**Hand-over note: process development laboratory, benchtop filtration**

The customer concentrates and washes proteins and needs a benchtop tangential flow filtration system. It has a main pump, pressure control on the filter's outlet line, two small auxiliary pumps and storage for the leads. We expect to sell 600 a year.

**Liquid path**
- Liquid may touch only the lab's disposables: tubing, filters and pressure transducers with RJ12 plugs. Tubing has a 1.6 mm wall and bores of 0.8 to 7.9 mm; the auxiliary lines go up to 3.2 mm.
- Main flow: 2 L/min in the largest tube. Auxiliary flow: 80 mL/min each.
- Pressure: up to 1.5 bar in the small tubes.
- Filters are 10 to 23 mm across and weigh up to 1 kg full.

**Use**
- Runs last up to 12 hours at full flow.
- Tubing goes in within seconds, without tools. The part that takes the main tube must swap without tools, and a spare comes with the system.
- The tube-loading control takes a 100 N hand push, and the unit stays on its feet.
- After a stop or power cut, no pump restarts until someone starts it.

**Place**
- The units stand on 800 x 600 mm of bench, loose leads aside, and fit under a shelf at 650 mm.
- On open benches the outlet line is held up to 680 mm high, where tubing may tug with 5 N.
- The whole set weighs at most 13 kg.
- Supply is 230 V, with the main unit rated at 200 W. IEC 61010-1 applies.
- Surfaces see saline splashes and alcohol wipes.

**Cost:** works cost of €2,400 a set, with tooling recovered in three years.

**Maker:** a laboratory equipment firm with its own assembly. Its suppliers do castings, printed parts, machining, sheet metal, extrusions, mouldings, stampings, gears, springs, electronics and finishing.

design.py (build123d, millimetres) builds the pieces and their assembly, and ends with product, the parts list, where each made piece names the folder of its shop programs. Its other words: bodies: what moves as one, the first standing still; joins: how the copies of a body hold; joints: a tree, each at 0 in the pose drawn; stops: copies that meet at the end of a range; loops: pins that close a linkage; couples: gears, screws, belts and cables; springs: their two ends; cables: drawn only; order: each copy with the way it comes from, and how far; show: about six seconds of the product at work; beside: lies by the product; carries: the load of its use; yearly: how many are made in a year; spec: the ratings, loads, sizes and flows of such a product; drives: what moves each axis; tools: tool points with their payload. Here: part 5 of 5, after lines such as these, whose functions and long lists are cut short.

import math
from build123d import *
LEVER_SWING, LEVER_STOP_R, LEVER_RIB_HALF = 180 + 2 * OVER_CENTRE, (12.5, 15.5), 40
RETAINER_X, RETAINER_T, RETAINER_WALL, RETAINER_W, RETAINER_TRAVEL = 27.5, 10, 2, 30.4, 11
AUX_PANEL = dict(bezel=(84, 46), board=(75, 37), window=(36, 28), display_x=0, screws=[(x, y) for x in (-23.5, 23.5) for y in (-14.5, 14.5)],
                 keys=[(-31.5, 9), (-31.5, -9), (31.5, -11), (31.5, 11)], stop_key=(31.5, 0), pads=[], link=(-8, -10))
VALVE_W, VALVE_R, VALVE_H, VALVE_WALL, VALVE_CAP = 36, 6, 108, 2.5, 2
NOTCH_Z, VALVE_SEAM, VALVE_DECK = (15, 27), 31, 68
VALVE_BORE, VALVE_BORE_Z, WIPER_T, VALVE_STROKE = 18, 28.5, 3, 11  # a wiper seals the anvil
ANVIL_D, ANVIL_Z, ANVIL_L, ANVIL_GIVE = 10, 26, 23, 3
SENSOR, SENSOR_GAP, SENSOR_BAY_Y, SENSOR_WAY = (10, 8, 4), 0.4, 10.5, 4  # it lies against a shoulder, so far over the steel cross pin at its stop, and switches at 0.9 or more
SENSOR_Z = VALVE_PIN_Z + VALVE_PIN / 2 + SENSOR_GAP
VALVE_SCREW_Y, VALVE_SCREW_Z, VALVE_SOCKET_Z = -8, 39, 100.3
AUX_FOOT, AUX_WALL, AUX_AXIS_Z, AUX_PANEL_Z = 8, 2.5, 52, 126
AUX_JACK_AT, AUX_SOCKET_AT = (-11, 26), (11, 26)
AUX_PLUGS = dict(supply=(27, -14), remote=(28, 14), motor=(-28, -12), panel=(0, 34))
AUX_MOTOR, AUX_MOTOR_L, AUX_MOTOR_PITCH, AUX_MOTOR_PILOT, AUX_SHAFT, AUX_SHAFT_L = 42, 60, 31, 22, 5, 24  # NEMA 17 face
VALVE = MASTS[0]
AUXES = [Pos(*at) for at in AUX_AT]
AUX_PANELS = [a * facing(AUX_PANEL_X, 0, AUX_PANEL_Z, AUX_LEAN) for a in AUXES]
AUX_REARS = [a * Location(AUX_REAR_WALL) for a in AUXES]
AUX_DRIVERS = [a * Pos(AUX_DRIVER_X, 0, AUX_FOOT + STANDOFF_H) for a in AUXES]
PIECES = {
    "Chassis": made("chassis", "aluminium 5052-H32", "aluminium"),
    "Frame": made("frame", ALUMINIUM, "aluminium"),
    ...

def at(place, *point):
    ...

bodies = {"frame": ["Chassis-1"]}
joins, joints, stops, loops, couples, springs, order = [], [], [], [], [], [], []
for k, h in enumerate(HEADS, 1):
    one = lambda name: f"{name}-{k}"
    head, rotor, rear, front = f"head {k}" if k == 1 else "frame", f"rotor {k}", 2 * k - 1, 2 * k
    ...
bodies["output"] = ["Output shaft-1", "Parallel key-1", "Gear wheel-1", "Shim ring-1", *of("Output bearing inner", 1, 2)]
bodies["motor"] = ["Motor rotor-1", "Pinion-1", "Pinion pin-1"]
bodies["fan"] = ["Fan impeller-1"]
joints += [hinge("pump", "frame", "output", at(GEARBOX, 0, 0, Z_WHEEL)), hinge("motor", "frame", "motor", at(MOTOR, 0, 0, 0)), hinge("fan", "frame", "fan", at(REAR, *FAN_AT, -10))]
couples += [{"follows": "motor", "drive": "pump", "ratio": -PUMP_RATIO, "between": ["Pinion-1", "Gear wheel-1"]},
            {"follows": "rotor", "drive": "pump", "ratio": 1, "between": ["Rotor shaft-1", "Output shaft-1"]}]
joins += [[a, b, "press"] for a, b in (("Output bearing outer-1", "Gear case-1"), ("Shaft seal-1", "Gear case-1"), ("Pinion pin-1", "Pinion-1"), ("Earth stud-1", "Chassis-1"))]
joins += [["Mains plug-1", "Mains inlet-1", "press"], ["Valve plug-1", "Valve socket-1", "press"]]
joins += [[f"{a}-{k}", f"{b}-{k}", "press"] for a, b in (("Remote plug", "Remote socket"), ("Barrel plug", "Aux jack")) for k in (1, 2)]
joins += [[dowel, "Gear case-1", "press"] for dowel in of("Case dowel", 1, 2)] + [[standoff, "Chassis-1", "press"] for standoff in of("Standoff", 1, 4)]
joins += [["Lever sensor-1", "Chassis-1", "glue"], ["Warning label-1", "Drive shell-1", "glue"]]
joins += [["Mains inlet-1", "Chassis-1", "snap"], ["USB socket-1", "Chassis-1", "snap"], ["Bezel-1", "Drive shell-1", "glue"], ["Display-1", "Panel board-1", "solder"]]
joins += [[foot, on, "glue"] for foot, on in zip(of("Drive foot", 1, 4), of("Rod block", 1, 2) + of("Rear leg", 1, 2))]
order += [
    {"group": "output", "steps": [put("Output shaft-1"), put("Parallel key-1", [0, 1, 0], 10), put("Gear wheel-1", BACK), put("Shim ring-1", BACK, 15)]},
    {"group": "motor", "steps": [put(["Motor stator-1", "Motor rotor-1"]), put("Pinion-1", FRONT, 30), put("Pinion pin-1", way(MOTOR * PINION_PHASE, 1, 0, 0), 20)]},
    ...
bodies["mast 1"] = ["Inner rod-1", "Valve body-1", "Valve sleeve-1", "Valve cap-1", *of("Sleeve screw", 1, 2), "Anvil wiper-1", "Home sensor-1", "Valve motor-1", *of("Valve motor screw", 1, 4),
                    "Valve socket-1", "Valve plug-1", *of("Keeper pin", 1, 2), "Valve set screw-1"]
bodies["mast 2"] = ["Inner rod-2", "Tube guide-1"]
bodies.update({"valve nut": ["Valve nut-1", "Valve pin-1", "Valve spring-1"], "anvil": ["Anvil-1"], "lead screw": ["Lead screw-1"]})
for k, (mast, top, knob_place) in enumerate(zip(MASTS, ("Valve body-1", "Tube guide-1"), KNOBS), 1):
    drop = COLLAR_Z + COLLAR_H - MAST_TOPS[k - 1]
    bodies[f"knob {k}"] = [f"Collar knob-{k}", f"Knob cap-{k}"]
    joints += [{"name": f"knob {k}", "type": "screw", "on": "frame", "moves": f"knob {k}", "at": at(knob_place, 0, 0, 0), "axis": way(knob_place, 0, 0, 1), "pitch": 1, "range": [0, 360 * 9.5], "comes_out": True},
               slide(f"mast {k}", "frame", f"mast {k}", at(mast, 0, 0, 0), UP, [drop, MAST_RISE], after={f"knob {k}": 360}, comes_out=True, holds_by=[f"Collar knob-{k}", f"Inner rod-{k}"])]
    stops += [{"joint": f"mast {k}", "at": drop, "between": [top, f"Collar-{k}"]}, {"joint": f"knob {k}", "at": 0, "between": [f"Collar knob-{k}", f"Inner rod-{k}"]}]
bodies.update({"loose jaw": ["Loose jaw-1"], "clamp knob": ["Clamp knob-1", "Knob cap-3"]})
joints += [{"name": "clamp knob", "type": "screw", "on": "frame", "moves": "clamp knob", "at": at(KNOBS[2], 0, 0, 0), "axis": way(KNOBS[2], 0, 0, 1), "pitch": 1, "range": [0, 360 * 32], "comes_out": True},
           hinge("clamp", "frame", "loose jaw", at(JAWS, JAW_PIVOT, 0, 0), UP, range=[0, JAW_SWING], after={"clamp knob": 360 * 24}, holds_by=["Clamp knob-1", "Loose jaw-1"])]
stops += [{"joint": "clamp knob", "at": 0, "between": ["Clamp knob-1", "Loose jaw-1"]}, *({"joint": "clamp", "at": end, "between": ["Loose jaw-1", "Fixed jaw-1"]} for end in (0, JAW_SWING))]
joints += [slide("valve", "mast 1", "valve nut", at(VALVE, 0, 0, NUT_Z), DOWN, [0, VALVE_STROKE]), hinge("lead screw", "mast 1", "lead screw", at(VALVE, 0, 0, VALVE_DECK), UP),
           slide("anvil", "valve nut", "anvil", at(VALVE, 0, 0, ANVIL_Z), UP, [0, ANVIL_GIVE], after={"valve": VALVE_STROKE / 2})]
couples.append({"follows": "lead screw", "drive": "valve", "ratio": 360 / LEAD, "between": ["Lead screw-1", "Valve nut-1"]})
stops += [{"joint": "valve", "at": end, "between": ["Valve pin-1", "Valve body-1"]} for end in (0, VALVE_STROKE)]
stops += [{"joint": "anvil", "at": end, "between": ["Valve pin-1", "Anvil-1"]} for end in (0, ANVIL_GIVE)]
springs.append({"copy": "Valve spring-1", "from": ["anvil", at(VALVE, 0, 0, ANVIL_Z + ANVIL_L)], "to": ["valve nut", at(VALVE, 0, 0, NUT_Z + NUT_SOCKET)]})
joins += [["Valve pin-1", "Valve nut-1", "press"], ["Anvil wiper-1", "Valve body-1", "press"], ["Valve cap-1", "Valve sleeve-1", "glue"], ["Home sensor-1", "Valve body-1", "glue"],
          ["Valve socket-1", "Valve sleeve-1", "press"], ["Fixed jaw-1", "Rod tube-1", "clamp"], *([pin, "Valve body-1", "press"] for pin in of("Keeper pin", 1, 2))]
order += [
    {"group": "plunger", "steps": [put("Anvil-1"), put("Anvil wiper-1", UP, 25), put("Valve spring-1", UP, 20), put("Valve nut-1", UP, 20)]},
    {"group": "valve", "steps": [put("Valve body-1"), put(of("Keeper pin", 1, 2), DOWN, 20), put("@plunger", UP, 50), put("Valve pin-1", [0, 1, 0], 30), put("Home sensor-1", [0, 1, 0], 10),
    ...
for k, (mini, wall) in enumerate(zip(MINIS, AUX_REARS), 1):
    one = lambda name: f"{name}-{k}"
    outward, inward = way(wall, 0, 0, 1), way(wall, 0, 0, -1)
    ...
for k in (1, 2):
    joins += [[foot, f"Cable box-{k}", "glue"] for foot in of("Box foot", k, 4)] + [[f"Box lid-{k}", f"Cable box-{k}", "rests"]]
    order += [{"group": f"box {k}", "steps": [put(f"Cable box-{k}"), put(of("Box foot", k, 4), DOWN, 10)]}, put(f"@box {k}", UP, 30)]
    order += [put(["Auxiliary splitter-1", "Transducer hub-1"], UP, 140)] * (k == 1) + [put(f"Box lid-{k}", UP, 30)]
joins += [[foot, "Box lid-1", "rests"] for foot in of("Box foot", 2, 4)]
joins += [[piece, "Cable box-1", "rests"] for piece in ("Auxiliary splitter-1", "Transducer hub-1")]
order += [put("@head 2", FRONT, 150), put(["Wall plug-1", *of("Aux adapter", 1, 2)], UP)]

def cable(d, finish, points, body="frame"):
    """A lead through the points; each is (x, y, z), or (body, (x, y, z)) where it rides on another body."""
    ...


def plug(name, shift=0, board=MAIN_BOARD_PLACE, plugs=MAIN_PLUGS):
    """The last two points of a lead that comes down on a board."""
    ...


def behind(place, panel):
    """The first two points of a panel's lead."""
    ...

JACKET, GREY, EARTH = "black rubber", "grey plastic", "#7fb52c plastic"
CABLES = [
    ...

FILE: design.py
    cable(1.2, GREY, [at(VALVE, *q) for q in ((0, 13, SENSOR_Z + SENSOR[1]), (0, 14.7, VALVE_DECK - 2), (2, 14.7, VALVE_DECK + 8), (6, 14.7, VALVE_SOCKET_Z - 9), (6.5, 14.7, VALVE_SOCKET_Z - 4.5), (6.5, 11, VALVE_SOCKET_Z + 0.5), (2, VALVE_W / 2 - 9, VALVE_SOCKET_Z))], "mast 1"),
]
for a, wall, place, board in zip(AUXES, AUX_REARS, AUX_PANELS, AUX_DRIVERS):
    supply, remote, motor, panel = (plug(name, 0, board, AUX_PLUGS) for name in ("supply", "remote", "motor", "panel"))
    CABLES += [
        cable(2.5, "red plastic", [at(wall, *AUX_JACK_AT, -13), at(a, 145, -11, 37), at(a, 142, -12, 46), at(a, 135, -13, 49), *supply]),
        cable(2.5, GREY, [at(wall, *AUX_SOCKET_AT, -9), at(a, 147, 11, 37), at(a, 143, 12, 46), at(a, 136, 13, 49), *remote]),
        cable(3, JACKET, [at(a, 55, 0, AUX_AXIS_Z + AUX_MOTOR / 2), at(a, 57, -1, 83), at(a, 66, -4, 87), at(a, 74, -8, 79), *motor]),
        cable(3.5, GREY, [*behind(place, AUX_PANEL), *(at(a, *q) for q in ((60, 4, 128), (120, -6, 134), (142, 0, 116), (120, 12, 100), (70, 28, 102), (52, 33, 86), (68, 34, 70), (92, 34, 62))), *panel]),
    ]

product = {
    "name": "Benchtop tangential flow filtration system",
    "yearly": 600,
    "pieces": PIECES,
    "bodies": bodies,
    "joins": joins,
    "joints": joints,
    "stops": stops,
    "loops": loops,
    "couples": couples,
    "springs": springs,
    "cables": CABLES,
    "order": order,
    "beside": ["Head body-2", "Aux chassis-1", "Aux chassis-2", "Cable box-1", "Cable box-2", "Box lid-1", "Box lid-2", "Aux adapter-1", "Aux adapter-2", "Wall plug-1"],
    "drives": [
        # 0.32 N m at 3000 rpm, 0.65 at the current limit of 10 A, through 5 : 1 at 95%; a head takes 1.27 N m running and 2.8 to start
        {"joint": "pump", "by": ["Motor stator-1", "Motor rotor-1"], "rated": 1.5, "peak": 3.1, "speed": 3600, "brake": False},
        # 0.045 N m on a lead of 0.7 at 27% is 109 N, and 76 at the 70% of it that is left in running; the screw locks itself
        {"joint": "valve", "by": ["Valve motor-1", "Lead screw-1"], "rated": 75, "peak": 100, "speed": 5, "brake": False},
        *({"joint": f"aux pump {k}", "by": [f"Aux motor-{k}", f"Aux motor rotor-{k}"], "rated": 0.4, "peak": 0.65, "speed": 1800, "brake": False} for k in (1, 2)),
    ],
    "tools": [{"on": "Anvil-1", "at": at(VALVE, 0, 0, ANVIL_Z), "payload_kg": 0}],
    "carries": [{"on": ["Fixed jaw-1", "Loose jaw-1"], "newtons": 10}],  # a full filter
    "show": [
        {"move": {"lever 1": LEVER_SWING, "aux cover 1": 70, "aux cover 2": 70}, "seconds": 1},
        {"move": {"retainer 1": RETAINER_TRAVEL, "retainer 2": RETAINER_TRAVEL}, "seconds": 0.5},
        {"move": {"lever 1": 0, "aux cover 1": 0, "aux cover 2": 0, "retainer 1": 0, "retainer 2": 0, "knob 1": 360}, "seconds": 1},
        {"move": {"mast 1": 90}, "seconds": 0.7},
        {"move": {"knob 1": 0}, "seconds": 0.3},
        {"move": {"pump": 1800, "aux pump 1": 1080, "aux pump 2": -1080, "valve": VALVE_STROKE - 1, "fan": 2520}, "seconds": 3, "steady": True},
    ],
    "spec": {"grams": 11000, "volts": 230, "watts": 200, "loads": [{"joint": "pump", "newton_metres": 2.8}, {"joint": "lever 1", "newtons": 100}]},
}
